**Suction pool cleaner: cleaning head**

**Who needs it, and why**
- Owners of private pools want a clean floor from the filter pump they already run, with no motor or cable in the water.
- The buyer is a brand that sells online. The head travels by parcel, its owner puts it together alone, and whatever arrives broken or stops within the season comes back.

**What it must do**
- Cover the floor by itself at about 6 m/min, and turn away from walls and steps.
- Run on 6.5 to 12 m³/h of water, at up to 0.3 bar of suction.
- Send debris of up to 10 mm on to the pool's filter.
- Ride over drain covers 20 mm high.
- Withstand a pull of 100 N on its hose end, with which owners free a head that clings.
- Keep the hose from winding up.

**Limits**
- Ready to work: 660 × 460 × 450 mm at most, and 1.5 kg dry.
- Flooded, it sinks unaided and weighs no more than 2 N in the water.
- Packed without hose: longest side 500 mm. It must pass the ISTA 3A parcel test.
- First assembly and the change of any part that wears need no tools.

**Where it works**
- Chlorinated or salt water to 3 m deep, and full sun.
- 4 hours a day, 180 days a year. Wearing parts last at least one season.
- No metal anywhere, so that nothing rusts or stains a liner.

**What it fits**
- The twist-on cuff of standard 38 mm pool hose. Hose and skimmer fittings are supplied separately.

**Volume and maker**
- 50,000 a year.
- The maker is a pool-equipment firm with moulding, blow moulding, extrusion, welding, machining and assembly. It has regular suppliers of rubber, castings, sheet and turned parts, ceramics, seals and packaging.

# The design

**Thrust from a pipe that shuts**

The only energy I have is suction. If I stop the flow in a pipe of 33 mm bore, 0.3 bar acts on 855 mm² and pulls the head toward the hose with 0.03 × 855 = 26 N. Four such kicks a second, each moving the head 25 mm, make 6 m/min. A season of 180 days at 4 hours is then about 10 million kicks. The other load is the owner's 100 N on the hose end.

A turbine with gears is the obvious alternative. It must leave 10 mm free for debris, so in a 40 mm passage the wheel shrinks to 20 mm and covers a quarter of the area. Its gears would also run in sand. A rigid flap that slams shut is simpler, but its pivot and seat take all 10 million knocks. I choose a soft tube with a flattened waist, which the flow itself pulls shut. It has no pivot.

The waist is 31 × 13 mm inside, so 10 mm debris passes. Its area is about 355 mm², which gives 5.1 m/s at 6.5 m³/h and a velocity head of 13 kPa. The silicone is 50 Shore A, 3.2 mm thick on the flat sides and 2.5 mm at the folds. I estimate that each wall yields 0.6 mm per kPa and that the waist starts to snap shut near 4.4 m³/h. The hardness is what I will trim in a tank.

To open again, the tube needs suction on its outside too. I put it in a flooded chamber and lead the outlet through an inner pipe, 29 mm outside, within an outer pipe of 33 mm bore. The 2 mm ring gap carries the hose's suction back to the chamber, and four blades on the inner pipe keep the gap open.

The tube leans at 41° to the floor. A 26 N kick then gives 20 N forward and 17 N of lift, which loosens the foot. At 60° only 13 N would push forward. At 30° the lift falls to 13 N.

**Gripping the floor without sticking to it**

A rigid shoe that meets a 20 mm drain cover tips up and loses its suction. I use a soft disc, 410 mm across, in 3 mm TPU of 80 Shore A. Its edge is cut into 36 tongues, each with a fin 30 mm high whose leading edge rises at about 45°. The disc turns freely on the neck of a TPU foot.

The foot's sole is solid. Six slots of 16 × 9 mm and a rear one of 52 × 10.4 mm let the water in, about 1190 mm² together. Only the rear slot takes debris of the full 10 mm. On a smooth floor the disc can seal, so two windows above it, 400 mm² together, keep the tube beating. Holes through the disc limit its grip.

**A frame that floods, and a weight without metal**

A closed shell traps air, and two side panels of 250 × 150 × 2.5 mm alone would add 0.2 kg. I make the body an open lattice that ties a socket at the foot to a collar near the top of the chamber. The upper frame is the handle.

A sealed float sits high at the back and a weight low at the front. The weight's pocket has room for a block of 50 × 18 × 22 mm. In glass that is 50 g, or 30 g under water. In ferrite ceramic, left unmagnetised, it is 97 g, or 77 g under water. I buy the ferrite. It is brittle, so it lies on a 0.6 mm bed of elastic polyurethane in its welded case. The float's 2 mm walls see 0.3 bar at 3 m, and the long sides, 52 × 26 mm inside and 1.4 mm thick at the groove that holds them in the frame, are stressed to about 3 MPa, or 6 MPa if their edges give.

**Changing the diaphragm by hand**

Screwed half-shells would need a screwdriver. Instead, the chamber slides in through the collar and locks in the socket with a bayonet after 80° of turn. A ribbed nut then screws into the chamber and seats on the collar, which draws the bayonet tight. The chamber ends 1 mm inside the collar, so the nut always has something to take up. Two pips in a ring of 36 dents stop the hammering from unscrewing it.

The hose's 100 N runs through the nut and chamber to two lugs that bear on about 68 mm². That adds 1.5 MPa to about 4 MPa of preload.

**The hose end**

The hose connector turns in a bell on the outer pipe. Suction draws its flange onto an HDPE washer, and a PP nut with 0.5 mm of axial play keeps it in. I leave out a seal, since the chamber has to flood anyway. The spigot tapers from 39 to 38.2 mm over 26 mm for the cuff.

A free-turning ring, 292 mm across, meets a wall before the spigot or the disc does and rolls the head aside. It snaps over two barbs and pulls off again.

**Plastics and tools**

At 50,000 a year and an assumed minute a shot, one cavity needs about 830 hours, so everything I make is moulded. Acetal is out because chlorine attacks it. ASA takes the sun in the body, nut, outer pipe and connector. PP serves where a thread is stripped off its core or a part must flex, and for the inner pipe and the clamp rings. Both inside threads are only 0.8 mm deep, so that they strip. Most walls carry 0.55° to 0.75° of draft. Only the ballast and an EPDM O-ring are bought. There are no cables.

**From bench to pool**

Float and weight are welded shut and pushed into the body, where they stay. The diaphragm gets its clamp halves, retaining ring and inner pipe, then the chamber goes over it, and this cartridge is turned into the body. The nut follows, with the outer pipe welded in and its O-ring fitted. Next come washer, connector and swivel nut, then the foot pad.

Disc and ring go on last, by hand. They can therefore travel flat beside a head about 400 mm long. For service, the owner unscrews the nut and turns the cartridge out.

**Against the brief**

- Size: met, about 592 × 410 × 400 mm over fins and ring, of 660 × 460 × 450 mm.
- Dry mass: met by estimate, 1.2 kg of 1.5 kg.
- Weight in water: to be tested. I estimate 1.0 to 1.2 N, less about 0.3 N of lift from the hose. The bare head should land on its disc, about 20° nose down, and a weight on the hose has to trim it.
- Speed and flow: to be tested. At 12 m³/h the waist's velocity head is 44 kPa, more than the pump's 30 kPa, and the widening behind it must give part of that back. The loss over a whole beat has to be worked out, and then the waist widened or a bypass at the skimmer put to the buyer.
- Debris of 10 mm: to be tested. Rear slot, waist and 25 mm pipe pass it, but the disc must first ride over it. After 0.4 mm of the sole's 3 mm of wear the slot is too low, so both must become taller.
- Drain covers: to be tested. The fins' slope reaches about 23 mm up, but the sole's steep edge has to climb after them, or get a flatter ramp.
- Hose pull of 100 N: to be tested. In line with the tube the lugs see about 5.5 MPa, and PP yields near 30 MPa, but 66 N of the pull lifts the foot's soft rim off the body's flange. That grip, and the pipe's weld under a pull across the tube (up to about 21 N·m), have to be worked out. I expect the cuff to hold 150 N.
- Turning from walls and steps, and a hose that doesn't wind up: both joints turn freely; to be tested in a pool. The ring's front edge is about 175 mm up, so it passes over lower steps. It leaves those under about 95 mm to the disc, but head-on against the others the frame's fixed nose strikes first, 16 mm ahead of the fins, and can't roll aside. Before release, the nose and the weight's pocket must move back behind the fins' edge, and the balance in the water then has to be worked out again.
- Parcel: longest side met, with the 410 mm disc as the largest piece. ISTA 3A is to be tested.
- No tools: to be tested by hand. Nothing calls for one, but the inner pipe has to twist out of the rubber, and the disc's hole has to stretch by 16% over the sole.
- Depth of 3 m: met for strength, with 6 MPa in the float where ASA yields near 40 MPa. The welds need a leak test, long enough to show creep.
- One season's wear: to be tested, with the diaphragm first.
- Chlorine, salt and full sun: to be tested on aged samples. All the plastics are UV-stabilised grades.
- No metal: met. 38 mm hose: the spigot is 0.2 to 1 mm over that; to be tested on cuffs.
- Volume: met with one tool for each moulded part: even the clamp halves, two a cleaner, take 1,670 of a year's 8,760 hours.

The deflector ring is the weak spot. Pushed along the tube between two spokes, I expect it to spring 40 mm at 27 N and then to yield. A kick into a wall is already up to 26 N, so before release it needs a deeper rim and spokes. Nobody should haul on it, so the handle has to be the obvious grip.

design.py (build123d, millimetres) builds the pieces and their assembly, and ends with product, the parts list, where each made piece names the folder of its shop programs. Its other words: bodies: what moves as one, the first standing still; joins: how the copies of a body hold; joints: a tree, each at 0 in the pose drawn; rolls: how it runs on the floor; order: each copy with the way it comes from, and how far; show: about six seconds of the product at work; along: threaded on before the wire is fixed; limbs: a latch, tab or flap that bends as part of its piece; yearly: how many are made in a year; spec: the ratings, loads, sizes and flows of such a product; turn: leaves its place by turning; tools: tool points with their payload. Part 1 of 2:

FILE: design.py
"""Suction pool cleaner with a diaphragm: the head, standing as it works, with the hose toward +X."""

import math

from build123d import *


DRAFT = 0.75  # degrees, on walls along a pull
CORE_DRAFT = 0.55  # degrees, in bores

# The tube's axis. A name that ends in _AT is a distance along it, from the middle of the body's flange.
TUBE_ANGLE = 41
AXIS_HEIGHT = 36

# Moulded threads: coarse, rounded and right-handed; the two inside ones are in PP, and shallow enough to strip off their cores
THREAD_PITCH, THREAD_DEPTH, THREAD_PLAY = 3, 0.8, 0.15
THREAD_FLANK, THREAD_ROUND = 40, 0.9  # degrees, and the crest's radius
THREAD_DRAWN = 0.12  # the flanks' play on one side, which is taken up when the joint is tight

# A ratchet locks each thread against the diaphragm's hammering, at whatever angle it seats: two pips click into a ring of dents, one to each 0.08 of travel
PIP_R, PIP_PLAY, DENTS = 1.6, 0.1, 36
HEAD_PIP_CIRCLE, HEAD_PIP_LENGTH = 53.4, 2.5
UNION_PIP_CIRCLE, UNION_PIP_LENGTH = 43.9, 1.2

# Foot pad
FOOT_OUTLINE = [(-60, 25), (-25, 60), (25, 60), (51, 38), (52, 33), (66, 27)]  # one side, from rear to front
FOOT_OPENING = [(-48, 20), (-20, 48), (20, 48), (45, 27), (56, 22)]
RIM_BOTTOM, RIM_TOP, RIM_EDGE = 29.5, 40.2, 2.5
FOOT_WALL = 2.3
NECK_D = 98
SOLE_D, SOLE_TREAD_D, SOLE_HEIGHT, SOLE_LAND = 115, 109, 12.7, 2.2  # a solid tread, with 3 to wear away
SOLE_SLOT_ANGLES = (22.5, 67.5, 112.5)  # to each side of the front
SOLE_SLOT, REAR_SLOT = (16, 9), (52, 10.4)  # width and height; the rear one lets in debris of 10
TAB_WIDTH, TAB_BOTTOM = 22, 16.6
HOOD_FRONT, HOOD_WIDTH = 53, 63
HOOD_WINDOW, HOOD_WINDOW_PITCH = (25, 8), 28

# Disc
DISC_SHEET = 3
DISC_HOLE_D = NECK_D + 0.9
DISC_HUB_BOTTOM = SOLE_HEIGHT
DISC_HUB_R, DISC_FLAT_R = 72, 134
DISC_RAMP_R, DISC_RAMP_DEPTH = 70, 2.4
DISC_BEAD_R, DISC_BEAD = 63, 0.4
NOTCH_R, NOTCH_WIDTH, TONGUE_R, TONGUE_TIP = 152, 3, 180, 10
FINS, FIN_ROOT_R, FIN_TIP_R, FIN_HEIGHT, FIN_NOSE, FIN_THICK = 36, 146, 205, 30, 4, 3.6
HOLE_GROUPS = 6
LARGE_HOLE_D, LARGE_HOLE_R = 9, 80
SMALL_HOLE_D, SMALL_HOLE_RADII, SMALL_HOLE_SPREAD = 4, (88, 109, 130), 16

# Body
FLANGE_THICK, FLANGE_HEIGHT = 4.4, 35.75
SOCKET_D, SOCKET_BORE, SOCKET_END_AT, SOCKET_BLEND = 52, 45.2, 32, 2
SEAT_AT, SEAT_THICK, SEAT_BORE, MOUTH_BORE = 18.5, 2.5, 31, 44
COLLAR_D, COLLAR_BORE, COLLAR_AT, COLLAR_END_AT = 62, 55, 162, 198
COLLAR_MOUTH, COLLAR_MOUTH_LENGTH = 57.8, 28
SEAT_BEAD_D, SEAT_BEAD = 36.5, 1.1
BAR, WINDOW_CORNER = 3.1, 3
WEB_THICK, WEB_MARGIN, WEB_CORNER = 2, 0.8, 5.5
UPPER_WIDTH, LOWER_WIDTH, POCKET_WIDTH = 19, 21, 30
BAND_THICK, BAND_WIDTH, BAND_APEX_WIDTH = 3.7, 22, 44
BAND_CHORD_ANGLE, BAND_REAR_TAPER, BAND_FRONT_TAPER = 38, 76, 116
BAND_BENDS = (14, 8, 24)  # radii at heel, apex and brow
SPINE_THICK, SPINE_WIDTH = 0.5, 9
POCKET_ANGLE = 58
FLOAT_CENTRE, FLOAT_SIZE = (-24.5, 127.5), (56, 28)
WEIGHT_CENTRE, WEIGHT_SIZE = (182, 87), (58, 23)
REAR_CELL, HANDLE_REACH = 30, 57
HANDLE_RIBS = ((0.44, 0.43), (0.77, 0.86))  # share of the outer and of the inner bar
KEEL_HEIGHT, KEEL_TOP, SHOULDER_HEIGHT = 44, 68, 138.5
KEEL_CREST, KEEL_RIBS, KEEL_TOE = 92, (121, 150), 41  # along X
KNEE, SHOULDER_RIB, SHOULDER_GUSSET = (171, 114.5), 194, 8
SADDLE, SADDLE_WIDTH = 0.8, 21  # the flat seats on which the handle meets socket and collar
POCKET_PLAY = 0.1
CATCH_LENGTH, CATCH_HEIGHT, CATCH_WIDTH = 16, 0.8, 2.4

# Cases of float and weight
CASE_WALL, LID_THICK, LID_SPIGOT, WELD_RIDGE = 2, 2, 2, 0.3
CASE_DEPTH = POCKET_WIDTH - LID_THICK - WELD_RIDGE
CASE_LEAD, CASE_LEAD_LENGTH = 0.6, 3  # the ramp round the closed end, which parts the pocket's catches under a hand's push
BALLAST_SIZE, BALLAST_DENSITY = (50, 18, 22), 4.9  # g/cm3; a fired ceramic block, since the cleaner is sold as free of metal
BALLAST_BED, BALLAST_PLAY = 0.6, 0.6  # the glue under the block, and the room at each end for its size as fired
BALLAST_SEAT, CRADLE_THICK, CRADLE_PITCH, BED_CORNER = CASE_WALL + BALLAST_BED, 1.4, 9, 0.7

# Diaphragm
DIAPHRAGM_SQUEEZE = 0.5
DIAPHRAGM_AT, DIAPHRAGM_LENGTH, FOLD_WALL, LIP_WALL = SEAT_AT + SEAT_BEAD - DIAPHRAGM_SQUEEZE, 145, 2.5, 3.2
INLET_BORE, INLET_FLANGE_D, INLET_FLANGE, INLET_NECK_D, INLET_BEAD_D = 28, 44, 3, 33, 41
WAIST_HALF_WIDTH, WAIST_HALF_GAP, WAIST_FROM, WAIST_TO = 15.5, 6.5, 62, 98
WAIST = [(16, 14.3, 14.3, 0.55, FOLD_WALL), (30, 14.6, 12.4, 0.6, 2.8), (46, 15.2, 8.6, 0.7, LIP_WALL),  # place, half width, half gap, fullness (0.55 is round), wall of the flat sides
         (WAIST_FROM, WAIST_HALF_WIDTH, WAIST_HALF_GAP + 0.4, 0.8, LIP_WALL), (80, WAIST_HALF_WIDTH, WAIST_HALF_GAP, 0.8, LIP_WALL), (WAIST_TO, WAIST_HALF_WIDTH, WAIST_HALF_GAP + 0.4, 0.8, LIP_WALL),
         (112, 14.8, 9.6, 0.65, 2.8), (127, 13.6, 13.6, 0.55, FOLD_WALL)]
LIP_LENGTH, LIP_HALF_WIDTH = 32, WAIST_HALF_WIDTH - 0.5
LIP_SWING = round(math.degrees(math.asin((WAIST_HALF_GAP + 0.3) / LIP_LENGTH)), 1)  # until the lips meet
WAIST_FIN_WIDTH, WAIST_FIN_THICK = 39, 2.4  # it passes the chamber's nose unfolded
WAIST_RIBS, WAIST_RIB_PITCH, WAIST_RIB_THICK, WAIST_RIB_D = 6, 4.6, 2, 33.5
OUTLET_D, OUTLET_GROOVE_D, OUTLET_PLUG = 37, 34, 15

# Inlet collar, in two like halves, and retaining ring
INLET_COLLAR_AT = DIAPHRAGM_AT + INLET_FLANGE
INLET_COLLAR_BORE, INLET_COLLAR_FLANGE, INLET_COLLAR_LENGTH, INLET_COLLAR_SPLIT = 35, 2, 11, 0.2
RETAINER_BORE, RETAINER_D, RETAINER_WIDTH, RETAINER_FROM = 33.8, 38.6, 6, 135

# Chamber
CHAMBER_AT = INLET_COLLAR_AT + INLET_COLLAR_FLANGE
TAKE_UP = 1  # it ends so far inside the collar, as much as both mouldings and warm water can stray; the frames spring by that much as the lock nut runs home on it
CHAMBER_LENGTH = COLLAR_END_AT - CHAMBER_AT - TAKE_UP
NOSE_D, NOSE_BORE, NOSE_LENGTH = 44.8, 39.6, 12
KEY_WIDTH, KEY_BORE, KEY_LENGTH = 8, 40.6, 1.8
BELLY_D, BELLY_FROM = 54.5, 51
CHAMBER_D, CHAMBER_BORE = 53.8, 50.4
HEAD_D, HEAD_THREAD, HEAD_LENGTH = COLLAR_MOUTH - 0.4, 53, 20
ORING_BORE, ORING_CORD, ORING_GAP, ORING_ROOM, ORING_LEAD = 51, 2, 1.6, 5, 1.1
ORING_BACK, ORING_BACK_HEIGHT = 2.2, 1.3  # the step on the lock nut that drives the O-ring into the chamber's gland, whatever is taken up
ORING_AT = CHAMBER_AT + CHAMBER_LENGTH - ORING_ROOM + ORING_CORD / 2  # suction draws it on to the gland's floor

# Bayonet between chamber and socket
BAYONET_AT, BAYONET_D, BAYONET_PLAY = 29, 48.4, 0.4
BAYONET_TURN = 80  # degrees, clockwise as seen from the hose
LUG_WIDTH, LUG_HEIGHT, LUG_RAMP, LUG_RISE = 26, 3.5, 5, 1.3  # the two lugs bear on 68 mm2, with 4 MPa from the diaphragm's flange and the lock nut
LUG_ROOM = 38  # degrees to each side of a lug
DETENT_FROM, DETENT_TO, DETENT_HEIGHT = -7, -1.5, 0.35  # across the lug

# Inner pipe
INNER_AT, INNER_LENGTH = DIAPHRAGM_AT + DIAPHRAGM_LENGTH - OUTLET_PLUG, 166
INNER_D, INNER_BORE, INNER_BEAD_D, INNER_BEAD = 29, 25, 29.6, 4.5  # the bead squeezes the rubber by 16% as it passes under the retaining ring
INNER_STOP_D = 32
SPACERS, SPACER_D, SPACER_FROM, SPACER_LENGTH, SPACER_THICK = 4, 32.4, 40, 38, 1.8
SPACER_STOP_D, INNER_PLAY = 38, 0.6  # along the axis, under the lock nut's ledge

# Lock nut
LOCK_D, LOCK_TOP_D, LOCK_HEIGHT, LOCK_RIBS, LOCK_RIB_WIDTH, RIB_HEIGHT = 60, 53, 20, 12, 7, 1.2
LOCK_RIM_D, LOCK_RIM = 61.6, 2
LOCK_SKIRT, LOCK_BORE, LOCK_WALL, LOCK_LEDGE, LOCK_WEB = TAKE_UP + HEAD_LENGTH - 1, 47.2, 2.2, 2, 2
DENT_LENGTH = HEAD_PIP_LENGTH + TAKE_UP + 0.3  # the pips stay in the dents, and off their ends, whatever is taken up
LOCK_THREAD_FROM = DENT_LENGTH + 1.2 - LOCK_SKIRT

# Outer pipe
STUB_D, STUB_LENGTH, STUB_PLAY = 37.7, 14, 0.1  # the end that is welded into the lock nut
PIPE_AT = COLLAR_END_AT + LOCK_HEIGHT - STUB_LENGTH
INNER_STOP_AT = PIPE_AT - WELD_RIDGE - LOCK_LEDGE - INNER_PLAY
PIPE_D, PIPE_BORE, PIPE_TOP_D, BELL_AT = 38, 33, 40, 290
BELL_D, BELL_TOP_D, BELL_LENGTH, GRIP_RIBS, GRIP_RIB_WIDTH = 44, 48, 29, 12, 6
BELL_BORE, UNION_THREAD, UNION_THREAD_LENGTH, UNION_THREAD_FROM = 39.6, 46, 10.6, 2.4

# Swivel
NUT_AT, NUT_D, NUT_LENGTH, NUT_FLANGE, NUT_BORE = BELL_AT + BELL_LENGTH, 51, 18, 3, 40.5
WASHER_D, WASHER_THICK = 44, 1.2
SWIVEL_PLAY = 0.5  # along the axis; suction draws the flange down onto the washer, and only a pull on the hose lifts it to the nut's PP roof
WASHER_AT = NUT_AT + UNION_THREAD_LENGTH
NUT_ROOF_AT = NUT_AT + NUT_LENGTH - NUT_FLANGE
CONNECTOR_AT, TAIL_D, TAIL_BORE, PILOT_D = 300, 39, 34.6, NUT_BORE - 0.4
JOURNAL_D = 38.6
BARB_D, BARB_WIDTH = PILOT_D, 8
SPIGOT_TIP_D, SPIGOT_LEAD, SPIGOT_BORE, TIP_AT = 36, 7, 31, 416
SPIGOT_GRIP_D, SPIGOT_D = 38.2, 39  # the cuff of 38 mm pool hose is twisted onto this taper, 26 long, and holds 150 N

# Deflector ring
HUB_AT, HUB_LENGTH, HUB_D, HUB_TOP_D = NUT_AT + NUT_LENGTH + 0.5, 38.5, 51, 53
HUB_BORE, HUB_WALL, HUB_LIP, HUB_RIBS = SPIGOT_D + 0.3, 2.5, 2.5, 6
HUB_GRIPS, HUB_GRIP_WIDTH, HUB_GRIP_HEIGHT = 12, 3, 0.7
HUB_GRIP_TURN = 180 / HUB_GRIPS  # half a pitch off the spokes, so that no rib stands where their walls pass closest to the hub
RING_D, RING_WIDTH, RING_DEPTH, RING_RISE, RING_ROUND = 292, 10.5, 6.5, 42, 3
SPOKES, SPOKE_RISE, SPOKE_DEPTH, SPOKE_TIP_DEPTH = 3, 18.5, 13, 5.2
RING_WALL = 3.8  # of the channels in rim and spokes
SPOKE_KNEE_R, SPOKE_WIDTH, SPOKE_OUTER_WIDTH, SPOKE_FLARE = 84, 14, 20, 15
SPOKE_ROOT_R, SPOKE_ROOT_BLEND = 22, 140


def slope(degrees):
    return math.tan(math.radians(degrees))


def on_tube(at=0.0):
    """The plane across the tube at that distance: Z toward the hose, X down and forward."""
    return Pos(0, 0, AXIS_HEIGHT) * Rot(0, 90 - TUBE_ANGLE, 0) * Pos(0, 0, at)


def beside_tube(at, above):
    """A point of the frames' plane, by its place along and above the tube's axis."""
    point = (on_tube(at) * Pos(-above, 0, 0)).position
    return Vector(point.X, point.Z)


def on_pocket(centre, along, across):
    """A point of the frames' plane, from the middle of a pocket."""
    return Vector(centre) + Vector(along, across).rotate(Axis.Z, POCKET_ANGLE)


def pocket_plane(centre, y=0.0):
    """X along the pocket, Z through the frame."""
    return Plane((centre[0], y, centre[1]), x_dir=Vector(1, 0, 0).rotate(Axis.Y, -POCKET_ANGLE), z_dir=(0, 1, 0))


def inset(points, distance):
    """The corners of a polygon whose sides have moved inward by distance."""
    points = [Vector(p) for p in points]
    sides = [(b - a).normalized() for a, b in zip(points, points[1:] + points[:1])]
    hand = math.copysign(1, sum(a.cross(b).Z for a, b in zip(points, points[1:] + points[:1])))
    normals = [Vector(-side.Y, side.X) * hand for side in sides]
    return [p + (normals[k - 1] + normals[k]) * (distance / (1 + normals[k - 1].dot(normals[k]))) for k, p in enumerate(points)]


def rounded(corners, distance=0.0):
    """A face through (point, corner radius) pairs, inset by distance."""
    points = inset([point for point, _ in corners], distance)
    arcs = []
    for k, (point, (_, radius)) in enumerate(zip(points, corners)):
        back, on = (points[k - 1] - point).normalized(), (points[(k + 1) % len(points)] - point).normalized()
        half = math.radians(back.get_angle(on)) / 2
        reach = radius / math.tan(half)
        arcs.append([point + back * reach, point + (back + on).normalized() * (radius / math.sin(half) - radius), point + on * reach] if radius else [point])
    with BuildSketch() as sketch:
        with BuildLine():
            for arc, following in zip(arcs, arcs[1:] + arcs[:1]):
                if len(arc) > 1:
                    ThreePointArc(*arc)
                Line(arc[-1], following[0])
        make_face()
    face = sketch.face()
    return face if face.normal_at().Z > 0 else -face


def both_sides(points):
    return points + [(x, -y) for x, y in reversed(points)]


def turned(profile):
    """The solid of a profile of (diameter, height) points about Z."""
    with BuildPart() as solid:
        with BuildSketch(Plane.XZ):
            Polygon(*[(d / 2, z) for d, z in profile], align=None)
        revolve(axis=Axis.Z)
    return solid.part


def grip_ribs(count, width, profile, way):
    """Ribs round Z whose backs follow a (diameter, height) profile; for their draft they narrow upward (way 1) or downward (-1)."""
    heights = [z for _, z in profile]
    with BuildPart() as ribs:
        with BuildSketch(Plane.XY.offset(min(heights) if way > 0 else max(heights))):
            with PolarLocations(max(d for d, _ in profile) / 2 - 3, count):
                Rectangle(10, width)
        extrude(amount=way * (max(heights) - min(heights)), taper=DRAFT * 2)
        add(turned(profile), mode=Mode.INTERSECT)
    return ribs.part


def thread_core(d):
    """What is left of an outside thread under its ridge."""
    return d - 2 * (THREAD_DEPTH + THREAD_PLAY)


def thread_ridge(d, outside, origin_at, start, turns, drawn=0.0):
    """The turns of a thread's ridge from the height start, for a piece whose origin lies at origin_at on the tube.
    All outside threads follow one helix along the tube, and the inside ones run between its turns."""
    root, way = (thread_core(d) / 2, 1) if outside else (d / 2, -1)
    phase = 0 if outside else THREAD_PITCH / 2 + drawn
    apex, sunk = THREAD_DEPTH + THREAD_ROUND / math.sin(math.radians(THREAD_FLANK)) - THREAD_ROUND, 0.35
    with BuildPart() as turn:
        with BuildSketch(Plane.XZ):
            add(rounded([((root - way * sunk, side * (apex + sunk) * slope(THREAD_FLANK)), 0) for side in (1, -1)] + [((root + way * apex, 0), THREAD_ROUND)]))
        sweep(path=Edge.make_helix(THREAD_PITCH, THREAD_PITCH / 2, root), is_frenet=True)
    heights = [start + k * THREAD_PITCH / 2 for k in range(round(2 * turns))]
    return [Pos(0, 0, z) * Rot(0, 0, 360 * (origin_at + z - phase) / THREAD_PITCH) * turn.part for z in heights]


def thread_mouth(d, length):
    """An inside thread is that much wider at its mouth, so that its core comes free."""
    return d + 2 * length * slope(DRAFT)


def pips(circle, z, length, grown=0.0, count=2):
    """Round-nosed pips from the height z upward, or their dents."""
    with BuildPart() as ring:
        with BuildSketch(Plane.XY.offset(z)):
            with PolarLocations(circle / 2, count, start_angle=90):
                Circle(PIP_R + grown)
        extrude(amount=length, taper=DRAFT * (length > 3))
    return ring.part


def flange():
    """The body's octagonal flange, crowned for its draft; the foot pad's channel has the same shape."""
    half_width = max(y for _, y in FOOT_OUTLINE)
    edge = FLANGE_THICK - 2 * half_width * slope(CORE_DRAFT)
    with BuildPart() as plate:
        with BuildSketch(Plane.XY.offset(FLANGE_HEIGHT)):
            add(rounded([(p, 0) for p in both_sides(FOOT_OUTLINE)], FOOT_WALL))
        extrude(amount=FLANGE_THICK, both=True)
        with BuildSketch(Plane.YZ):
            with Locations((0, FLANGE_HEIGHT)):
                Polygon(*both_sides([(-half_width, edge / 2), (0, FLANGE_THICK / 2), (half_width, edge / 2)]), align=None)
        extrude(amount=2 * half_width, both=True, mode=Mode.INTERSECT)
    return plate.part


def make_foot_pad():
    """Soft sole, neck and octagonal rim, on the floor at z = 0."""
    bore = NECK_D - 2 * FOOT_WALL
    half_width = max(y for _, y in FOOT_OUTLINE)
    with BuildPart() as foot:
        # Rim: a channel round the body's flange
        with BuildSketch(Plane.XY.offset(RIM_BOTTOM)):
            add(rounded([(p, 3) for p in both_sides(FOOT_OUTLINE)]))
        extrude(amount=RIM_TOP - RIM_BOTTOM)
        fillet(foot.edges().group_by(Axis.Z)[-1], RIM_EDGE)
        with BuildSketch(Plane.XY.offset(FLANGE_HEIGHT)):
            add(rounded([(p, 2) for p in both_sides(FOOT_OPENING)]))
        extrude(amount=RIM_TOP, mode=Mode.SUBTRACT)
        with BuildSketch(Plane.XY.offset(RIM_BOTTOM + FOOT_WALL)):
            add(rounded([(p, 0) for p in both_sides(FOOT_OUTLINE)], FOOT_WALL))
        extrude(amount=FLANGE_HEIGHT - RIM_BOTTOM - FOOT_WALL, mode=Mode.SUBTRACT)
        # Neck, on which the flange sits, and solid, ramped sole
        add(turned([(0, 0), (SOLE_TREAD_D, 0), (SOLE_D, SOLE_HEIGHT - SOLE_LAND), (SOLE_D, SOLE_HEIGHT), (NECK_D, SOLE_HEIGHT), (NECK_D, FLANGE_HEIGHT - 1), (0, FLANGE_HEIGHT - 1)]))
        add(flange(), mode=Mode.SUBTRACT)
        # Front hood and side tabs, which keep the disc down
        with BuildSketch(Plane.XY.offset(TAB_BOTTOM)):
            Rectangle(HOOD_FRONT, HOOD_WIDTH, align=(Align.MIN, Align.CENTER))
            with GridLocations(1, 2 * half_width - FOOT_WALL, 1, 2):
                Rectangle(TAB_WIDTH, FOOT_WALL)
            Rectangle(FOOT_WALL, 2 * half_width)
        extrude(amount=RIM_BOTTOM - TAB_BOTTOM)
        # Throat
        Cylinder(bore / 2, 2 * FLANGE_HEIGHT, mode=Mode.SUBTRACT)
        with BuildSketch(Plane.XY.offset(TAB_BOTTOM + FOOT_WALL)):
            Rectangle(HOOD_FRONT - FOOT_WALL, HOOD_WIDTH - 2 * FOOT_WALL, align=(Align.MIN, Align.CENTER))
        extrude(amount=FLANGE_HEIGHT - TAB_BOTTOM - FOOT_WALL, mode=Mode.SUBTRACT)
        # Relief windows in the hood: they keep the diaphragm beating, and the head free to move, when the disc seals on a smooth floor
        with BuildSketch(Plane.YZ.offset(HOOD_FRONT)):
            with Locations((0, (TAB_BOTTOM + FOOT_WALL + RIM_BOTTOM) / 2)):
                with GridLocations(HOOD_WINDOW_PITCH, 1, 2, 1):
                    RectangleRounded(*HOOD_WINDOW, 1)
        extrude(amount=-FOOT_WALL, mode=Mode.SUBTRACT)
        # Water slots in the sole
        slots = [(side * angle, SOLE_SLOT) for angle in SOLE_SLOT_ANGLES for side in (1, -1)] + [(180, REAR_SLOT)]
        for angle, size in slots:
            with BuildSketch(Plane.YZ.rotated((0, 0, angle))):
                Trapezoid(*size, 70, align=(Align.CENTER, Align.MIN))
            extrude(amount=SOLE_D, mode=Mode.SUBTRACT)
    return foot.part


def disc_underside(lift=0.0):
    """The sheet's lower line from the hub to the flat margin, as (radius, height) points of a curve."""
    return [(DISC_HUB_R, DISC_HUB_BOTTOM + lift), (DISC_FLAT_R, lift)]


def fin_nose():
    """The middle of a fin's round tip, and the points where its leading and trailing edges touch that tip."""
    centre = Vector(FIN_TIP_R - FIN_NOSE, FIN_HEIGHT - FIN_NOSE)
    touches = []
    for root, side in ((Vector(TONGUE_R, 0), -1), (Vector(FIN_ROOT_R, DISC_SHEET / 2), 1)):
        reach = centre - root
        turn = math.asin(FIN_NOSE / reach.length)
        touches.append(root + reach.rotate(Axis.Z, side * math.degrees(turn)) * math.cos(turn))
    return centre, *touches


def make_disc():
    hole_r, top = DISC_HOLE_D / 2, DISC_HUB_BOTTOM + DISC_SHEET
    ramp_r = SOLE_D / 2 + 0.6
    centre, leading, trailing = fin_nose()
    heel = (TONGUE_R + DISC_SHEET * (leading.X - TONGUE_R) / leading.Y, DISC_SHEET)
    with BuildPart() as fin:
        with BuildSketch(Plane.XZ):
            with BuildLine():
                Polyline(trailing, (FIN_ROOT_R, DISC_SHEET / 2), (TONGUE_R - 5, DISC_SHEET / 2), (TONGUE_R - 5, DISC_SHEET), heel, leading)
                ThreePointArc(leading, centre + Vector(FIN_NOSE, 0).rotate(Axis.Z, 45), trailing)
            make_face()
        extrude(amount=FIN_THICK, both=True)
        with BuildSketch(Plane.YZ):
            Trapezoid(FIN_THICK, FIN_HEIGHT + 1, 89, align=(Align.CENTER, Align.MIN))
        extrude(amount=FIN_TIP_R + 1, mode=Mode.INTERSECT)
    with BuildPart() as disc:
        # Sheet, with a bead round the hole and a ramp below it
        with BuildSketch(Plane.XZ):
            with BuildLine():
                Polyline((DISC_HUB_R, top), (DISC_BEAD_R + 1, top), (DISC_BEAD_R, top + DISC_BEAD), (hole_r, top + DISC_BEAD), (hole_r, DISC_HUB_BOTTOM),
                         (ramp_r, DISC_HUB_BOTTOM), (ramp_r + 0.5, DISC_HUB_BOTTOM - DISC_RAMP_DEPTH), (DISC_RAMP_R, DISC_HUB_BOTTOM), (DISC_HUB_R, DISC_HUB_BOTTOM))
                Spline(disc_underside(), tangents=((1, 0), (1, 0)))
                Polyline((DISC_FLAT_R, 0), (TONGUE_R, 0), heel, (DISC_FLAT_R, DISC_SHEET))
                Spline(disc_underside(DISC_SHEET), tangents=((1, 0), (1, 0)))
            make_face()
        revolve(axis=Axis.Z)
        # Notches between the tongues, and relief holes
        notch_end = TONGUE_R + 5
        notch_mouth = 2 * notch_end * slope(180 / FINS) - TONGUE_TIP + 2
        with BuildSketch():
            with PolarLocations(0, FINS, start_angle=180 / FINS):
                add(rounded([((NOTCH_R, NOTCH_WIDTH / 2), 1.5), ((NOTCH_R, -NOTCH_WIDTH / 2), 1.5), ((notch_end, -notch_mouth / 2), 0), ((notch_end, notch_mouth / 2), 0)]))
            with PolarLocations(LARGE_HOLE_R, HOLE_GROUPS, start_angle=180 / HOLE_GROUPS):
                Circle(LARGE_HOLE_D / 2)
            for radius in SMALL_HOLE_RADII:
                for angle in (-SMALL_HOLE_SPREAD, 0, SMALL_HOLE_SPREAD):
                    with PolarLocations(radius, HOLE_GROUPS, start_angle=angle):
                        Circle(SMALL_HOLE_D / 2)
        extrude(amount=FIN_HEIGHT, mode=Mode.SUBTRACT)
        # A fin on each tongue
        with PolarLocations(0, FINS):
            add(fin.part)
    return disc.part


def pocket_corners(centre, size):
    """Where the middle lines of a pocket's walls meet: lower rear, upper rear, upper front, lower front."""
    along, across = (side / 2 + POCKET_PLAY + BAR / 2 for side in size)
    return [on_pocket(centre, a, b) for a, b in ((-along, across), (along, across), (along, -across), (-along, -across))]


def lattice(perimeter, cells, windows, width, centre, size, ramp):
    """A frame of bars along its cells' sides, drafted from the middle plane and widening toward its pocket. A thin web in that plane carries each cell's window ([]: a closed web; None: no web)."""
    with BuildPart() as envelope:
        for y, grown in ((width / 2, ramp), (POCKET_WIDTH / 2, 0)):
            with BuildSketch(pocket_plane(centre, y)):
                Rectangle(*(side + 2 * (BAR + 1 + grown) for side in size))
        loft()
        mirror(about=Plane.XZ)
        Box(4 * COLLAR_END_AT, width, 4 * COLLAR_END_AT)
    depth = POCKET_WIDTH / 2 + 1
    pocket = [(corner, 0.8) for corner in pocket_corners(centre, size)]
    with BuildPart() as frame:
        for corners, distance, mode in [(perimeter, -BAR / 2, Mode.ADD), *((cell, BAR / 2, Mode.SUBTRACT) for cell in (*cells, pocket))]:
            for y in (-depth, 0, depth):
                with BuildSketch(Plane.XZ.offset(y)):
                    add(rounded(corners, distance - math.copysign(y * slope(DRAFT), distance)))
            loft(ruled=True, mode=mode)
        add(envelope.part, mode=Mode.INTERSECT)
        for cell, window in zip(cells, windows):
            if window is not None:
                with BuildSketch(Plane.XZ):
                    add(rounded([(point, max(radius - 1, 0)) for point, radius in cell], BAR / 2 - 0.5))
                    if window:
                        add(rounded(window, BAR / 2 + WEB_MARGIN), mode=Mode.SUBTRACT)
                extrude(amount=WEB_THICK / 2, both=True)
        add(catches(size[1] / 2 + POCKET_PLAY, CATCH_LENGTH).moved(pocket_plane(centre).location))
    return frame.part


def catches(wall, length, grown=0.0):
    """The two ridges that stand in from a pocket's long walls and snap into a case's grooves."""
    half = CATCH_WIDTH / 2 + grown
    with BuildPart() as ridges:
        with BuildSketch(Plane.YZ):
            Polygon(*both_sides([(wall - CATCH_HEIGHT, half - 0.15), (wall - CATCH_HEIGHT + 0.15, half), (wall + 0.6, half)]), align=None)
            mirror(about=Plane.YZ)
        extrude(amount=length / 2, both=True)
    return ridges.part


def upper_frame():
    """The handle: a lattice round the float's pocket, under a broad band."""
    rear_low, rear_high, front_high, front_low = pocket_corners(FLOAT_CENTRE, FLOAT_SIZE)
    up = Vector(1, 0).rotate(Axis.Z, POCKET_ANGLE)
    out = up.rotate(Axis.Z, 90) * (BAND_THICK - BAR)
    heel, strut, apex, crook = rear_low - up * REAR_CELL + out, front_low - up * REAR_CELL, rear_high + up * 5 + out, front_low - up * 9
    rear_root, front_root = strut + (strut - heel).normalized() * 42, beside_tube(SOCKET_END_AT - 4, SOCKET_D / 2 - 3)
    low_at, high_at, root = COLLAR_AT + BAR / 2 + 0.5, COLLAR_END_AT - BAND_THICK / 2 - SPINE_THICK - 0.2, COLLAR_D / 2 - 3
    brow, chin = beside_tube(high_at, HANDLE_REACH), beside_tube(low_at, HANDLE_REACH - 12)
    high_root, low_root = beside_tube(high_at, root), beside_tube(low_at, root)
    high_sill, low_sill = (beside_tube(at, COLLAR_D / 2 + SADDLE - BAR / 2) for at in (high_at, low_at))
    (outer_1, inner_1), (outer_2, inner_2) = [(apex + (brow - apex) * a, front_high + (chin - front_high) * b) for a, b in HANDLE_RIBS]
    r, half = WINDOW_CORNER, BAR / 2
    (heel_r, apex_r, brow_r), chin_r = BAND_BENDS, 8
    perimeter = [(rear_root, 0), (heel, heel_r + half), (apex, apex_r + half), (brow, brow_r + half), (high_root, 0), (low_root, 0),
                 (chin, chin_r - half), (front_high, 2), (crook, 5), (front_root, 0)]
    cells = [[(strut, r), (heel, heel_r - half), (rear_low + out, r), (front_low, r)],
             [(rear_root, 0), (strut, r), (crook, r), (front_root, 0)],
             [(rear_high + out, 1), (apex, 2), (outer_1, 4), (inner_1, 4), (front_high, r)],
             [(outer_1, 4), (outer_2, 4), (inner_2, 4), (inner_1, 4)],
             [(outer_2, r), (brow, brow_r - half), (high_sill, 0), (low_sill, 0), (chin, chin_r + half), (inner_2, r)]]
    w = WEB_CORNER
    windows = [[(strut, w), (heel, heel_r - half - WEB_MARGIN), (rear_low + out, r), (front_low, w)],
               [(rear_root + (strut - rear_root) * 0.3, r), (strut, w), (crook, r), (front_root + (crook - front_root) * 0.3, r)],
               [(apex + (brow - apex) * 0.03, 2), (outer_1, w), (inner_1, w), (front_high + (chin - front_high) * 0.03, w)],
               [(outer_1, w), (outer_2, w), (inner_2, w), (inner_1, w)],
               None]
    with BuildLine() as line:
        FilletPolyline(rear_root, heel, apex, brow, high_root, radius=list(BAND_BENDS))
    path = line.wire().rotate(Axis.X, 90)
    chord = Plane(Pos(apex.X, 0, apex.Y) * Rot(0, -BAND_CHORD_ANGLE, 0))
    plan = [(-COLLAR_AT, BAND_WIDTH / 2), (-BAND_REAR_TAPER, BAND_WIDTH / 2), (0, BAND_APEX_WIDTH / 2), (BAND_FRONT_TAPER, BAND_WIDTH / 2), (COLLAR_AT, BAND_WIDTH / 2)]
    with BuildPart() as frame:
        edge = BAND_THICK / 2 - BAND_APEX_WIDTH / 2 * slope(CORE_DRAFT)
        with BuildSketch(Plane(path @ 0, x_dir=(0, 1, 0), z_dir=path % 0)):
            crown = BAND_THICK / 2 + SPINE_THICK
            side = [(0, -BAND_THICK / 2), (BAND_APEX_WIDTH / 2 + 1, -edge), (BAND_APEX_WIDTH / 2 + 1, edge), (SPINE_WIDTH / 2 + 1, BAND_THICK / 2), (SPINE_WIDTH / 2, crown - 0.1), (0, crown)]
            Polygon(*side, *[(-x, y) for x, y in side[-2:0:-1]], align=None)
        sweep(path=path)
        with BuildSketch(chord):
            add(rounded([(p, 60 * (p[0] == 0)) for p in both_sides(plan)]))
        extrude(amount=COLLAR_AT, both=True, mode=Mode.INTERSECT)
        add(lattice(perimeter, cells, windows, UPPER_WIDTH, FLOAT_CENTRE, FLOAT_SIZE, 10))
    return frame.part


def lower_frame():
    """The keel, the weight's pocket and the shoulder that joins them to the collar."""
    rear_low, rear_high, front_high, front_low = pocket_corners(WEIGHT_CENTRE, WEIGHT_SIZE)
    up = Vector(1, 0).rotate(Axis.Z, POCKET_ANGLE)
    heel, nose = (front_low + up * ((height - front_low.Y) / up.Y) for height in (KEEL_HEIGHT, SHOULDER_HEIGHT))
    shin, knee = rear_high - up * 21, Vector(KNEE)
    low_at, high_at, root, bend = COLLAR_AT + BAR / 2 + 0.5, COLLAR_END_AT - BAR / 2 - 0.3, 3 - COLLAR_D / 2, -5 - COLLAR_D / 2
    low_root, low_bend, high_root = beside_tube(low_at, root), beside_tube(low_at, bend), beside_tube(high_at, root)
    high_bend = high_root + (beside_tube(high_at, bend) - high_root) * ((SHOULDER_HEIGHT - high_root.Y) / (beside_tube(high_at, bend) - high_root).Y)
    crest, (rib_1, rib_2) = Vector(KEEL_CREST, KEEL_TOP), KEEL_RIBS
    toe, instep = Vector(KEEL_TOE, FLANGE_HEIGHT + 1), Vector(1.5, 0)
    wedge = toe + (crest - toe) * ((KEEL_HEIGHT - toe.Y) / (KEEL_TOP - toe.Y))
    corner, brace = Vector(rear_low.X, KEEL_TOP), Vector(SHOULDER_RIB, SHOULDER_HEIGHT)
    r, half = WINDOW_CORNER, BAR / 2
    nose_r = 13
    perimeter = [(toe, 0), (crest, 14), (corner, 3), (shin, 5), (knee, 6), (low_bend, 5), (low_root, 0), (high_root, 0), (high_bend, 3), (nose, nose_r + half), (heel, 4), (wedge + instep, 0), (toe + instep, 0)]
    cells = [[(wedge, 0.6), (crest, 14 - BAR), ((rib_1, KEEL_TOP), r), ((rib_1, KEEL_HEIGHT), r)],
             [((rib_1, KEEL_HEIGHT), r), ((rib_1, KEEL_TOP), r), ((rib_2, KEEL_TOP), r), ((rib_2, KEEL_HEIGHT), r)],
             [((rib_2, KEEL_HEIGHT), 2), (rear_low + (rear_low - front_low) * ((rear_low.X - rib_2) / (front_low.X - rear_low.X)), 2), (front_low, 1.5), (heel, 1.5)],
             [(low_root, 0), (high_root, 0), (high_bend, 3 + BAR), (brace, r), (rear_high, 0), (shin, 1), (knee, 6 + BAR), (low_bend, 1.8)],
             [(rear_high, r), (brace, r), (nose, nose_r - half), (front_high, r)]]
    w, sill = WEB_CORNER, KEEL_HEIGHT + 4
    tip = toe + (crest - toe) * ((sill - toe.Y) / (KEEL_TOP - toe.Y))
    windows = [[(tip, 2.5), (crest, 14 - BAR - WEB_MARGIN), ((rib_1, KEEL_TOP), w), ((rib_1, sill), w)],
               [((rib_1, sill), w), ((rib_1, KEEL_TOP), w), ((rib_2, KEEL_TOP), w), ((rib_2, sill), w)],
               [],
               [(beside_tube(low_at + SHOULDER_GUSSET, root), 0), (high_root, 0), (high_bend, 3 + BAR + WEB_MARGIN), (brace, w), (rear_high, r), (knee, r), (beside_tube(low_at + SHOULDER_GUSSET, bend), r)],
               [(rear_high, r), (brace, w), (nose, nose_r - half - WEB_MARGIN), (front_high, r)]]
    return lattice(perimeter, cells, windows, LOWER_WIDTH, WEIGHT_CENTRE, WEIGHT_SIZE, 30)


def sectors(first, last, start, end):
    """Two opposite wedges about Z between two angles, which for their draft widen from the height start to the height end."""
    with BuildPart() as wedges:
        with BuildSketch(Plane.XY.offset(start)):
            with PolarLocations(0, 2):
                Polygon(*[Vector(r, 0).rotate(Axis.Z, angle) for r, angle in ((10, first), (SOCKET_D, first), (SOCKET_D, last), (10, last))], align=None)
        extrude(amount=end - start, taper=-CORE_DRAFT)
    return wedges.part


def lug_windows():
    """The wedges in which the bayonet's lugs turn, from their stops to the grooves by which they enter; they run out through the mouth."""
    return sectors(90 - LUG_ROOM, 90 + BAYONET_TURN - LUG_ROOM + 2, BAYONET_AT + 1, -SOCKET_D)


def on_both_sides(outline):
    """A prism of that (x, z) outline toward +Y, and its like half a turn on."""
    with BuildPart() as prism:
        with BuildSketch(Plane.XZ.offset(-10)):
            Polygon(*outline, align=None)
        extrude(amount=-SOCKET_D / 2)
        add(prism.part.rotate(Axis.Z, 180))
    return prism.part


def detent(z, grown=0.0):
    """The line of the bayonet's detent, under the height z."""
    first, last, ramp = DETENT_FROM - grown, DETENT_TO + grown, 2 * DETENT_HEIGHT
    return [(first, z), (first + ramp, z - DETENT_HEIGHT), (last - ramp, z - DETENT_HEIGHT), (last, z)]


def make_body():
    """Flange, socket, both frames and the collar, in one moulding; the origin lies on the floor under the flange."""
    behind = -45  # where the socket has run out through the flange
    under_seat = SEAT_AT - SEAT_THICK
    lean = 2 * slope(CORE_DRAFT)
    step_at = COLLAR_END_AT - COLLAR_MOUTH_LENGTH
    with BuildPart() as body:
        # Socket on the flange
        with Locations(on_tube()):
            add(turned([(0, behind), (SOCKET_D, behind), (SOCKET_D, COLLAR_AT), (0, COLLAR_AT)]))
        split(bisect_by=Plane.XY.offset(FLANGE_HEIGHT))
        with BuildSketch(Plane.XY.offset(FLANGE_HEIGHT)):
            Ellipse(NECK_D / 2 + 4, SOCKET_D / 2 + 12)
        extrude(amount=FLANGE_THICK / 2 - 0.6)
        fillet(body.edges(Select.NEW).filter_by_position(Axis.Z, FLANGE_HEIGHT + 1, FLANGE_HEIGHT + 2), SOCKET_BLEND)
        split(bisect_by=Plane(on_tube(SOCKET_END_AT)), keep=Keep.BOTTOM)
        # Saddle under the handle's foot
        with BuildSketch(Plane(on_tube(behind))):
            crown, half = -SOCKET_D / 2 - SADDLE, SADDLE_WIDTH / 2
            Polygon((crown, 0), *both_sides([(crown + half * slope(DRAFT), -half), (-SOCKET_D / 3, -half)]), align=None)
        extrude(amount=SOCKET_END_AT - behind)
        split(bisect_by=Plane.XY.offset(FLANGE_HEIGHT))
        add(flange())
        with Locations(on_tube()):
            add(turned([(0, under_seat), (SOCKET_D, under_seat), (SOCKET_D, SOCKET_END_AT), (0, SOCKET_END_AT)]))
            # Collar
            add(turned([(0, COLLAR_AT), (COLLAR_BORE - 1, COLLAR_AT), (COLLAR_D, COLLAR_AT + 0.25), (COLLAR_D, COLLAR_END_AT), (0, COLLAR_END_AT)]))
        add(upper_frame())
        add(lower_frame())
        with Locations(on_tube()):
            # Mouth, seat and socket bore
            add(turned([(0, behind), (MOUTH_BORE + lean * (under_seat - behind), behind), (MOUTH_BORE, under_seat), (SEAT_BORE + 2, under_seat), (SEAT_BORE, under_seat + 1), (SEAT_BORE, SEAT_AT),
                        (SEAT_BEAD_D - 2.4, SEAT_AT), (SEAT_BEAD_D - 0.7, SEAT_AT + SEAT_BEAD), (SEAT_BEAD_D + 0.7, SEAT_AT + SEAT_BEAD), (SEAT_BEAD_D + 2.4, SEAT_AT),
                        (SOCKET_BORE - 0.1, SEAT_AT), (SOCKET_BORE + 0.15, SOCKET_END_AT - 0.6), (SOCKET_BORE + 1, SOCKET_END_AT), (SOCKET_BORE + 1, SOCKET_END_AT + 1), (0, SOCKET_END_AT + 1)]), mode=Mode.SUBTRACT)
            # Bayonet: two grooves let the chamber's lugs in, and they turn under ledges that are cored from the mouth
            room, entry, floor = BAYONET_D + BAYONET_PLAY, 90 + BAYONET_TURN, BAYONET_AT - LUG_HEIGHT - 1
            grooves = turned([(0, floor), (room, floor), (room + 0.2, SOCKET_END_AT + 1), (0, SOCKET_END_AT + 1)])
            add(grooves & sectors(entry - LUG_ROOM, entry + LUG_ROOM, floor, SOCKET_END_AT + 1), mode=Mode.SUBTRACT)
            ledges = turned([(KEY_BORE - 1, behind), (room + lean * (BAYONET_AT - behind), behind), (room, BAYONET_AT), (KEY_BORE + 0.5, BAYONET_AT)])
            add((ledges & lug_windows()) - on_both_sides(detent(BAYONET_AT)), mode=Mode.SUBTRACT)
            # The collar's bore
            add(turned([(0, COLLAR_AT - 2), (COLLAR_BORE, COLLAR_AT - 2), (COLLAR_BORE + lean * (step_at - COLLAR_AT), step_at - 2), (COLLAR_MOUTH, step_at),
                        (COLLAR_MOUTH + lean * COLLAR_MOUTH_LENGTH, COLLAR_END_AT), (0, COLLAR_END_AT)]), mode=Mode.SUBTRACT)
    return body.part


def case_room(size):
    with BuildPart() as room:
        with BuildSketch(Plane.XY.offset(CASE_DEPTH)):
            RectangleRounded(*(side - 2 * CASE_WALL for side in size), 1)
        extrude(amount=CASE_WALL - CASE_DEPTH, taper=CORE_DRAFT)
    return room.part


def case(size):
    """A cup with its closed face on z = 0."""
    with BuildPart() as shell:
        with BuildSketch(Plane.XY.offset(CASE_DEPTH)):
            RectangleRounded(*size, 1.5)
        extrude(amount=-CASE_DEPTH, taper=CORE_DRAFT)
        closed_face = shell.faces().sort_by(Axis.Z)[0]
        chamfer(closed_face.edges(), CASE_LEAD, CASE_LEAD_LENGTH, reference=closed_face)
        add(case_room(size), mode=Mode.SUBTRACT)
        with Locations((0, 0, POCKET_WIDTH / 2)):
            add(catches(size[1] / 2 + POCKET_PLAY - 0.05, CATCH_LENGTH + 1, 0.1), mode=Mode.SUBTRACT)
    return shell.part


def lid(size):
    """Its outer face lies on z = 0; a spigot locates it, and a ridge starts the ultrasonic weld."""
    inside = [side - 2 * CASE_WALL - 0.15 for side in size]
    with BuildPart() as cover:
        with BuildSketch():
            RectangleRounded(*size, 1.5)
        extrude(amount=LID_THICK)
        chamfer(cover.edges().group_by(Axis.Z)[0], 0.5)
        with BuildSketch(Plane.XY.offset(LID_THICK)):
            RectangleRounded(*inside, 1)
        extrude(amount=LID_SPIGOT + WELD_RIDGE)
        chamfer(cover.edges().group_by(Axis.Z)[-1], 0.3)
        with BuildSketch(Plane.XY.offset(LID_THICK)):
            RectangleRounded(*(side - 2.8 for side in inside), 0.5)
        extrude(amount=LID_SPIGOT + WELD_RIDGE, mode=Mode.SUBTRACT)
        with BuildSketch(Plane.XY.offset(LID_THICK)):
            RectangleRounded(*(side - CASE_WALL + 0.6 for side in size), 1.2)
            RectangleRounded(*(side - CASE_WALL - 0.6 for side in size), 0.6, mode=Mode.SUBTRACT)
        extrude(amount=WELD_RIDGE)
    return cover.part


def make_float_case():
    return case(FLOAT_SIZE)


def make_float_lid():
    return lid(FLOAT_SIZE)


def make_weight_case():
    half, top = BALLAST_SIZE[0] / 2, CASE_DEPTH - LID_SPIGOT - 3
    with BuildPart() as shell:
        add(case(WEIGHT_SIZE))
        fillet(shell.edges().filter_by_position(Axis.Z, CASE_WALL - 0.1, CASE_WALL + 0.1), BED_CORNER)
        # Two ribs along floor and ends set the block on its bed of glue, clear of the lid's spigot
        with BuildSketch(Plane.XY.offset(CASE_WALL / 2)):
            with GridLocations(1, CRADLE_PITCH, 1, 2):
                Rectangle(WEIGHT_SIZE[0] - CASE_WALL, CRADLE_THICK)
        ribs = extrude(amount=top, taper=CORE_DRAFT, mode=Mode.PRIVATE)
        with BuildSketch(Plane.XZ):
            end = [(half + BALLAST_PLAY, BALLAST_SEAT), (half + BALLAST_PLAY + 0.2, top - 1.5), (half + CASE_WALL + 1, top + CASE_WALL)]
            Polygon(*end, *[(-x, z) for x, z in reversed(end)], align=None)
        room = extrude(amount=WEIGHT_SIZE[1], both=True, mode=Mode.PRIVATE)
        add(ribs - room)
    return shell.part


def make_weight_lid():
    return lid(WEIGHT_SIZE)


def make_ballast():
    with BuildPart() as ballast:
        Box(*BALLAST_SIZE, align=(Align.CENTER, Align.CENTER, Align.MIN))
        chamfer(ballast.edges(), 0.5)
    return ballast.part


def key(angle, start, end, grown=0.0):
    """A tongue at that angle on the rim of the chamber's nose, from its root at the height start down to its tapered tip; grown, its notch in the flange beneath."""
    half, lead = KEY_WIDTH / 2 + grown, 0 if grown else 0.8
    with BuildPart() as tongue:
        with BuildSketch(Plane.YZ.rotated((0, 0, angle))):
            Polygon((-half, start), (lead - half, end), (half - lead, end), (half, start), align=None)
        extrude(amount=NOSE_D)
        add(turned([(KEY_BORE - 2 * grown - 0.1, start), (NOSE_D + 2 * grown, start), (NOSE_D + 2 * grown, end), (KEY_BORE - 2 * grown, end)]), mode=Mode.INTERSECT)
    return tongue.part


def make_chamber():
    """The flooded housing round the diaphragm, from its nose at z = 0."""
    head, gland, shoulder = CHAMBER_LENGTH - HEAD_LENGTH, CHAMBER_LENGTH - ORING_ROOM, CHAMBER_LENGTH + TAKE_UP
    belly_bore, gland_d = CHAMBER_BORE - 2 * (head - BELLY_FROM) * slope(CORE_DRAFT), thread_core(HEAD_THREAD) + 2 * ORING_GAP
    top, half = BAYONET_AT - CHAMBER_AT, LUG_WIDTH / 2
    with BuildPart() as chamber:
        add(turned([(NOSE_BORE + 0.6, 0), (NOSE_D, 0), (NOSE_D, SOCKET_END_AT + 1 - CHAMBER_AT), (BELLY_D, BELLY_FROM), (CHAMBER_D, head - 6), (HEAD_D, head - 2), (HEAD_D, CHAMBER_LENGTH),
                    (gland_d + 1.1, CHAMBER_LENGTH), (gland_d + 0.1, CHAMBER_LENGTH - ORING_LEAD), (gland_d, gland), (thread_mouth(HEAD_THREAD, gland - head), gland), (HEAD_THREAD, head), (CHAMBER_BORE, head - 3),
                    (belly_bore, BELLY_FROM), (NOSE_BORE + 0.25, NOSE_LENGTH), (NOSE_BORE, 0.4)]))
        belly = chamber.edges().filter_by(GeomType.CIRCLE).filter_by_position(Axis.Z, BELLY_FROM - 1, BELLY_FROM + 1)
        fillet(belly, 100)
        # Two tongues that key the inlet collar, the bayonet's two ramped lugs, and thread and pips for the lock nut
        add([key(angle, 0, -KEY_LENGTH) for angle in (90, 270)])
        lugs = on_both_sides([(-half, top - LUG_HEIGHT), (-half, top), *detent(top, 0.2), (half - LUG_RAMP, top), (half, top - LUG_RISE), (half, top - LUG_HEIGHT)])
        add(lugs & turned([(NOSE_D - 1, 0), (BAYONET_D, 0), (BAYONET_D, top + 1), (NOSE_D - 1, top + 1)]))
        add(thread_ridge(HEAD_THREAD, False, CHAMBER_AT, shoulder + LOCK_THREAD_FROM + THREAD_PITCH / 2, 2, -THREAD_DRAWN))
        add(pips(HEAD_PIP_CIRCLE, head - 4, shoulder - LOCK_SKIRT + HEAD_PIP_LENGTH - head + 4) & turned([(0, 0), (CHAMBER_D + 0.6, 0), (CHAMBER_D + 0.6, gland), (0, gland)]))
    return chamber.part


def waist(share):
    """The diaphragm's passage from the inlet to the outlet, grown by that share of its wall, which is thick on the flat sides and thin at the folds."""
    with BuildPart() as passage:
        for z, half_width, half_gap, fullness, wall in WAIST:
            x, y = half_gap + share * wall, half_width + share * FOLD_WALL
            with BuildSketch(Plane.XY.offset(z)):
                with BuildLine():
                    for u, v in ((x, y), (-x, y), (-x, -y), (x, -y)):
                        Bezier((u, 0), (u, v * fullness), (u * fullness, v), (0, v))
                make_face()
        loft()
    return passage.part

def make_diaphragm():
    """The drive: a soft tube whose waist the flow snaps shut and the chamber's suction opens again."""
    start, end = WAIST[0][0], WAIST[-1][0]
    bead_from, plug = INLET_FLANGE + INLET_COLLAR_LENGTH, DIAPHRAGM_LENGTH - OUTLET_PLUG
    groove_to = RETAINER_FROM + RETAINER_WIDTH
    ridges = [point for z in (5.5, 8.5, 11.5) for point in ((INLET_NECK_D, z - 1.1), (INLET_COLLAR_BORE + 0.6, z - 0.3), (INLET_COLLAR_BORE + 0.6, z + 0.3), (INLET_NECK_D, z + 1.1))]
    with BuildPart() as diaphragm:
        add(waist(1))
        # Inlet: the flange is the bayonet's spring, the ridges grip the inlet collar, and the bead seals in the chamber's nose
        add(turned([(0, 0), (INLET_FLANGE_D, 0), (INLET_FLANGE_D, INLET_FLANGE), (INLET_NECK_D, INLET_FLANGE), *ridges, (INLET_NECK_D, bead_from), (INLET_BEAD_D, bead_from),
                    (INLET_BEAD_D, bead_from + 1), (INLET_NECK_D - 1, start + 2.5), (0, start + 2.5)]))
        add([key(angle, INLET_FLANGE, 0, 0.2) for angle in (0, 180)], mode=Mode.SUBTRACT)
        # Outlet: groove for the retaining ring, behind a tapered lip that folds in as the ring is pushed on
        add(turned([(0, end - 2), (OUTLET_D - 6, end - 2), (OUTLET_D, end + 2), (OUTLET_D, RETAINER_FROM), (OUTLET_GROOVE_D, RETAINER_FROM), (OUTLET_GROOVE_D, groove_to), (OUTLET_D, groove_to),
                    (OUTLET_D, groove_to + 1), (RETAINER_BORE - 0.8, DIAPHRAGM_LENGTH), (0, DIAPHRAGM_LENGTH)]))
        # A fin along each fold
        with BuildSketch(Plane.YZ):
            fin = [(INLET_NECK_D / 2 - 1, start + 1), (WAIST_FIN_WIDTH / 2, WAIST_FROM - 10), (WAIST_FIN_WIDTH / 2, WAIST_TO + 12), (INLET_NECK_D / 2 - 1, end)]
            add(rounded([(p, 30 * (p[0] == WAIST_FIN_WIDTH / 2)) for p in fin] + [((-y, z), 30 * (y == WAIST_FIN_WIDTH / 2)) for y, z in reversed(fin)]))
        extrude(amount=WAIST_FIN_THICK / 2, both=True)
        # Ribs that keep the outlet open
        with BuildSketch(Plane.XY.offset(WAIST_TO - 2)):
            with GridLocations(1, WAIST_RIB_PITCH, 1, WAIST_RIBS):
                Rectangle(INLET_FLANGE_D, WAIST_RIB_THICK)
        ribs = extrude(amount=end - WAIST_TO + 2, mode=Mode.PRIVATE)
        add(ribs & turned([(0, WAIST_TO - 2), (2 * WAIST_HALF_GAP + 2, WAIST_TO - 2), (WAIST_RIB_D, WAIST_TO + 9), (WAIST_RIB_D, end - 1), (0, end - 1)]))
        # Passage, with the socket for the inner pipe
        add(waist(0), mode=Mode.SUBTRACT)
        add(turned([(0, 0), (INLET_BORE + 3, 0), (INLET_BORE, 2), (INLET_BORE, start), (0, start)]), mode=Mode.SUBTRACT)
        add(turned([(0, end), (INNER_BORE + 1.6, end), (INNER_BORE + 1.6, plug), (INNER_BEAD_D, plug), (INNER_BEAD_D, plug + INNER_BEAD - 1.5), (INNER_D, plug + INNER_BEAD), (INNER_D, DIAPHRAGM_LENGTH - 0.6),
                    (INNER_D + 1.2, DIAPHRAGM_LENGTH), (0, DIAPHRAGM_LENGTH)]), mode=Mode.SUBTRACT)
    return diaphragm.part


def make_inlet_collar():
    """One of two like halves, which are laid into the diaphragm's groove from the sides; the chamber's nose draws them shut."""
    sleeve = NOSE_BORE - 0.2
    with BuildPart() as collar:
        add(turned([(INLET_COLLAR_BORE + 0.8, 0), (NOSE_D, 0), (NOSE_D, INLET_COLLAR_FLANGE), (sleeve, INLET_COLLAR_FLANGE), (sleeve - 0.3, INLET_COLLAR_LENGTH - 1), (sleeve - 1.6, INLET_COLLAR_LENGTH),
                    (INLET_COLLAR_BORE - 0.2, INLET_COLLAR_LENGTH), (INLET_COLLAR_BORE + 0.2, 0.3)]))
        with BuildSketch():
            with Locations((INLET_COLLAR_SPLIT / 2, 0)):
                Rectangle(NOSE_D, 2 * NOSE_D, align=(Align.MIN, Align.CENTER))
        extrude(amount=INLET_COLLAR_LENGTH, taper=CORE_DRAFT, mode=Mode.INTERSECT)
        # Its tongue keys it to the diaphragm, and the notches at its ends take the chamber's tongues
        add(key(0, 0, -KEY_LENGTH))
        add([key(angle, INLET_COLLAR_FLANGE, 0, 0.2) for angle in (90, 270)], mode=Mode.SUBTRACT)
    return collar.part


def make_retaining_ring():
    half = RETAINER_WIDTH / 2
    with BuildPart() as ring:
        add(turned([(RETAINER_BORE + 0.8, 0), (RETAINER_D - 0.1, 0), (RETAINER_D, half), (RETAINER_D - 0.1, RETAINER_WIDTH), (RETAINER_BORE + 0.8, RETAINER_WIDTH), (RETAINER_BORE + 0.1, RETAINER_WIDTH - 0.4),
                    (RETAINER_BORE, half), (RETAINER_BORE + 0.1, 0.4)]))
    return ring.part


def make_inner_pipe():
    mouth = INNER_BORE + INNER_LENGTH * slope(CORE_DRAFT)
    spacer_to, stop = SPACER_FROM + SPACER_LENGTH, INNER_STOP_AT - INNER_AT
    with BuildPart() as pipe:
        # The bead is ramped both ways, so that the pipe is twisted in and out by hand
        add(turned([(mouth, 0), (INNER_D - 0.4, 0), (INNER_BEAD_D, INNER_BEAD - 2), (INNER_BEAD_D, INNER_BEAD - 1.5), (INNER_D, INNER_BEAD), (INNER_D, OUTLET_PLUG), (INNER_STOP_D, OUTLET_PLUG), (INNER_STOP_D, OUTLET_PLUG + 1.5),
                    (INNER_D, OUTLET_PLUG + 2), (INNER_D, INNER_LENGTH - 0.4), (INNER_D - 0.6, INNER_LENGTH), (mouth, INNER_LENGTH), (INNER_BORE, INNER_LENGTH / 2)]))
        # Spacers keep the ring gap to the outer pipe open, and their shoulders pass each kick on to the lock nut
        with BuildSketch(Plane.XY.offset(SPACER_FROM)):
            with PolarLocations(0, SPACERS):
                Polygon(*both_sides([(INNER_D / 2 - 1, SPACER_THICK / 2), (SPACER_STOP_D / 2 + 1, SPACER_THICK / 2 - 0.2)])[::-1], align=None)
        blades = extrude(amount=SPACER_LENGTH, mode=Mode.PRIVATE)
        add(blades & turned([(INNER_D - 0.5, SPACER_FROM), (SPACER_STOP_D, stop - 4), (SPACER_STOP_D, stop), (SPACER_D, stop + 0.2), (SPACER_D, spacer_to - 4), (INNER_D - 0.5, spacer_to)]))
    return pipe.part


def make_lock_nut():
    """It carries the outer pipe and screws into the chamber; z = 0 is the shoulder that seats on the body's collar and so draws the bayonet tight."""
    skirt, socket = thread_core(HEAD_THREAD), STUB_D + STUB_PLAY
    step = skirt + 2 * ORING_BACK_HEIGHT
    ledge, ridge = LOCK_HEIGHT - STUB_LENGTH - WELD_RIDGE, (PIPE_BORE + STUB_D) / 2
    boss, roof = socket + 2 * LOCK_WALL, LOCK_HEIGHT - LOCK_WALL
    base, top = LOCK_D - 2 * RIB_HEIGHT, LOCK_TOP_D - 2 * RIB_HEIGHT
    with BuildPart() as nut:
        # Skirt, the O-ring's step, rim, and the pipe's socket, whose ledge has a ridge that starts the ultrasonic weld
        add(turned([(LOCK_BORE + 0.45, -LOCK_SKIRT), (skirt - 0.7, -LOCK_SKIRT), (skirt - 0.1, -LOCK_SKIRT + 0.3), (skirt, DENT_LENGTH - LOCK_SKIRT), (skirt, -ORING_BACK), (step, -ORING_BACK), (step, 0),
                    (LOCK_RIM_D, 0), (LOCK_RIM_D - 0.05, LOCK_RIM - 0.4), (LOCK_RIM_D - 0.8, LOCK_RIM), (base - 1, LOCK_RIM + 0.5), (top, LOCK_HEIGHT - 0.6), (top - 1.4, LOCK_HEIGHT),
                    (PIPE_D + 1.2, LOCK_HEIGHT), (PIPE_D + STUB_PLAY, LOCK_HEIGHT - 0.5), (socket, ledge), (ridge + 0.8, ledge), (ridge + 0.3, ledge + WELD_RIDGE), (ridge - 0.3, ledge + WELD_RIDGE), (ridge - 0.8, ledge),
                    (PIPE_BORE, ledge), (PIPE_BORE, ledge - LOCK_LEDGE + 0.5), (PIPE_BORE + 1, ledge - LOCK_LEDGE), (boss - 0.4, ledge - LOCK_LEDGE), (boss, roof), (boss + 3.5, roof), (LOCK_BORE, 2)]))
        add(grip_ribs(LOCK_RIBS, LOCK_RIB_WIDTH, [(base - 3, 1), (LOCK_D - 0.3, 1), (LOCK_TOP_D, LOCK_HEIGHT - 1), (LOCK_TOP_D - 2.6, LOCK_HEIGHT - 0.4), (top - 2, LOCK_HEIGHT - 0.4)], 1))
        # Webs tie the socket to the wall, against side loads on the pipe
        add(grip_ribs(LOCK_RIBS, LOCK_WEB, [(boss - 2, ledge - 1), (LOCK_BORE + 1, ledge - 1), (LOCK_BORE + 1, roof + 0.5), (boss - 2, roof + 0.5)], -1))
        add(pips(HEAD_PIP_CIRCLE, -LOCK_SKIRT, DENT_LENGTH, PIP_PLAY, DENTS), mode=Mode.SUBTRACT)
        add(thread_ridge(HEAD_THREAD, True, COLLAR_END_AT, LOCK_THREAD_FROM, 2.5))
    return nut.part
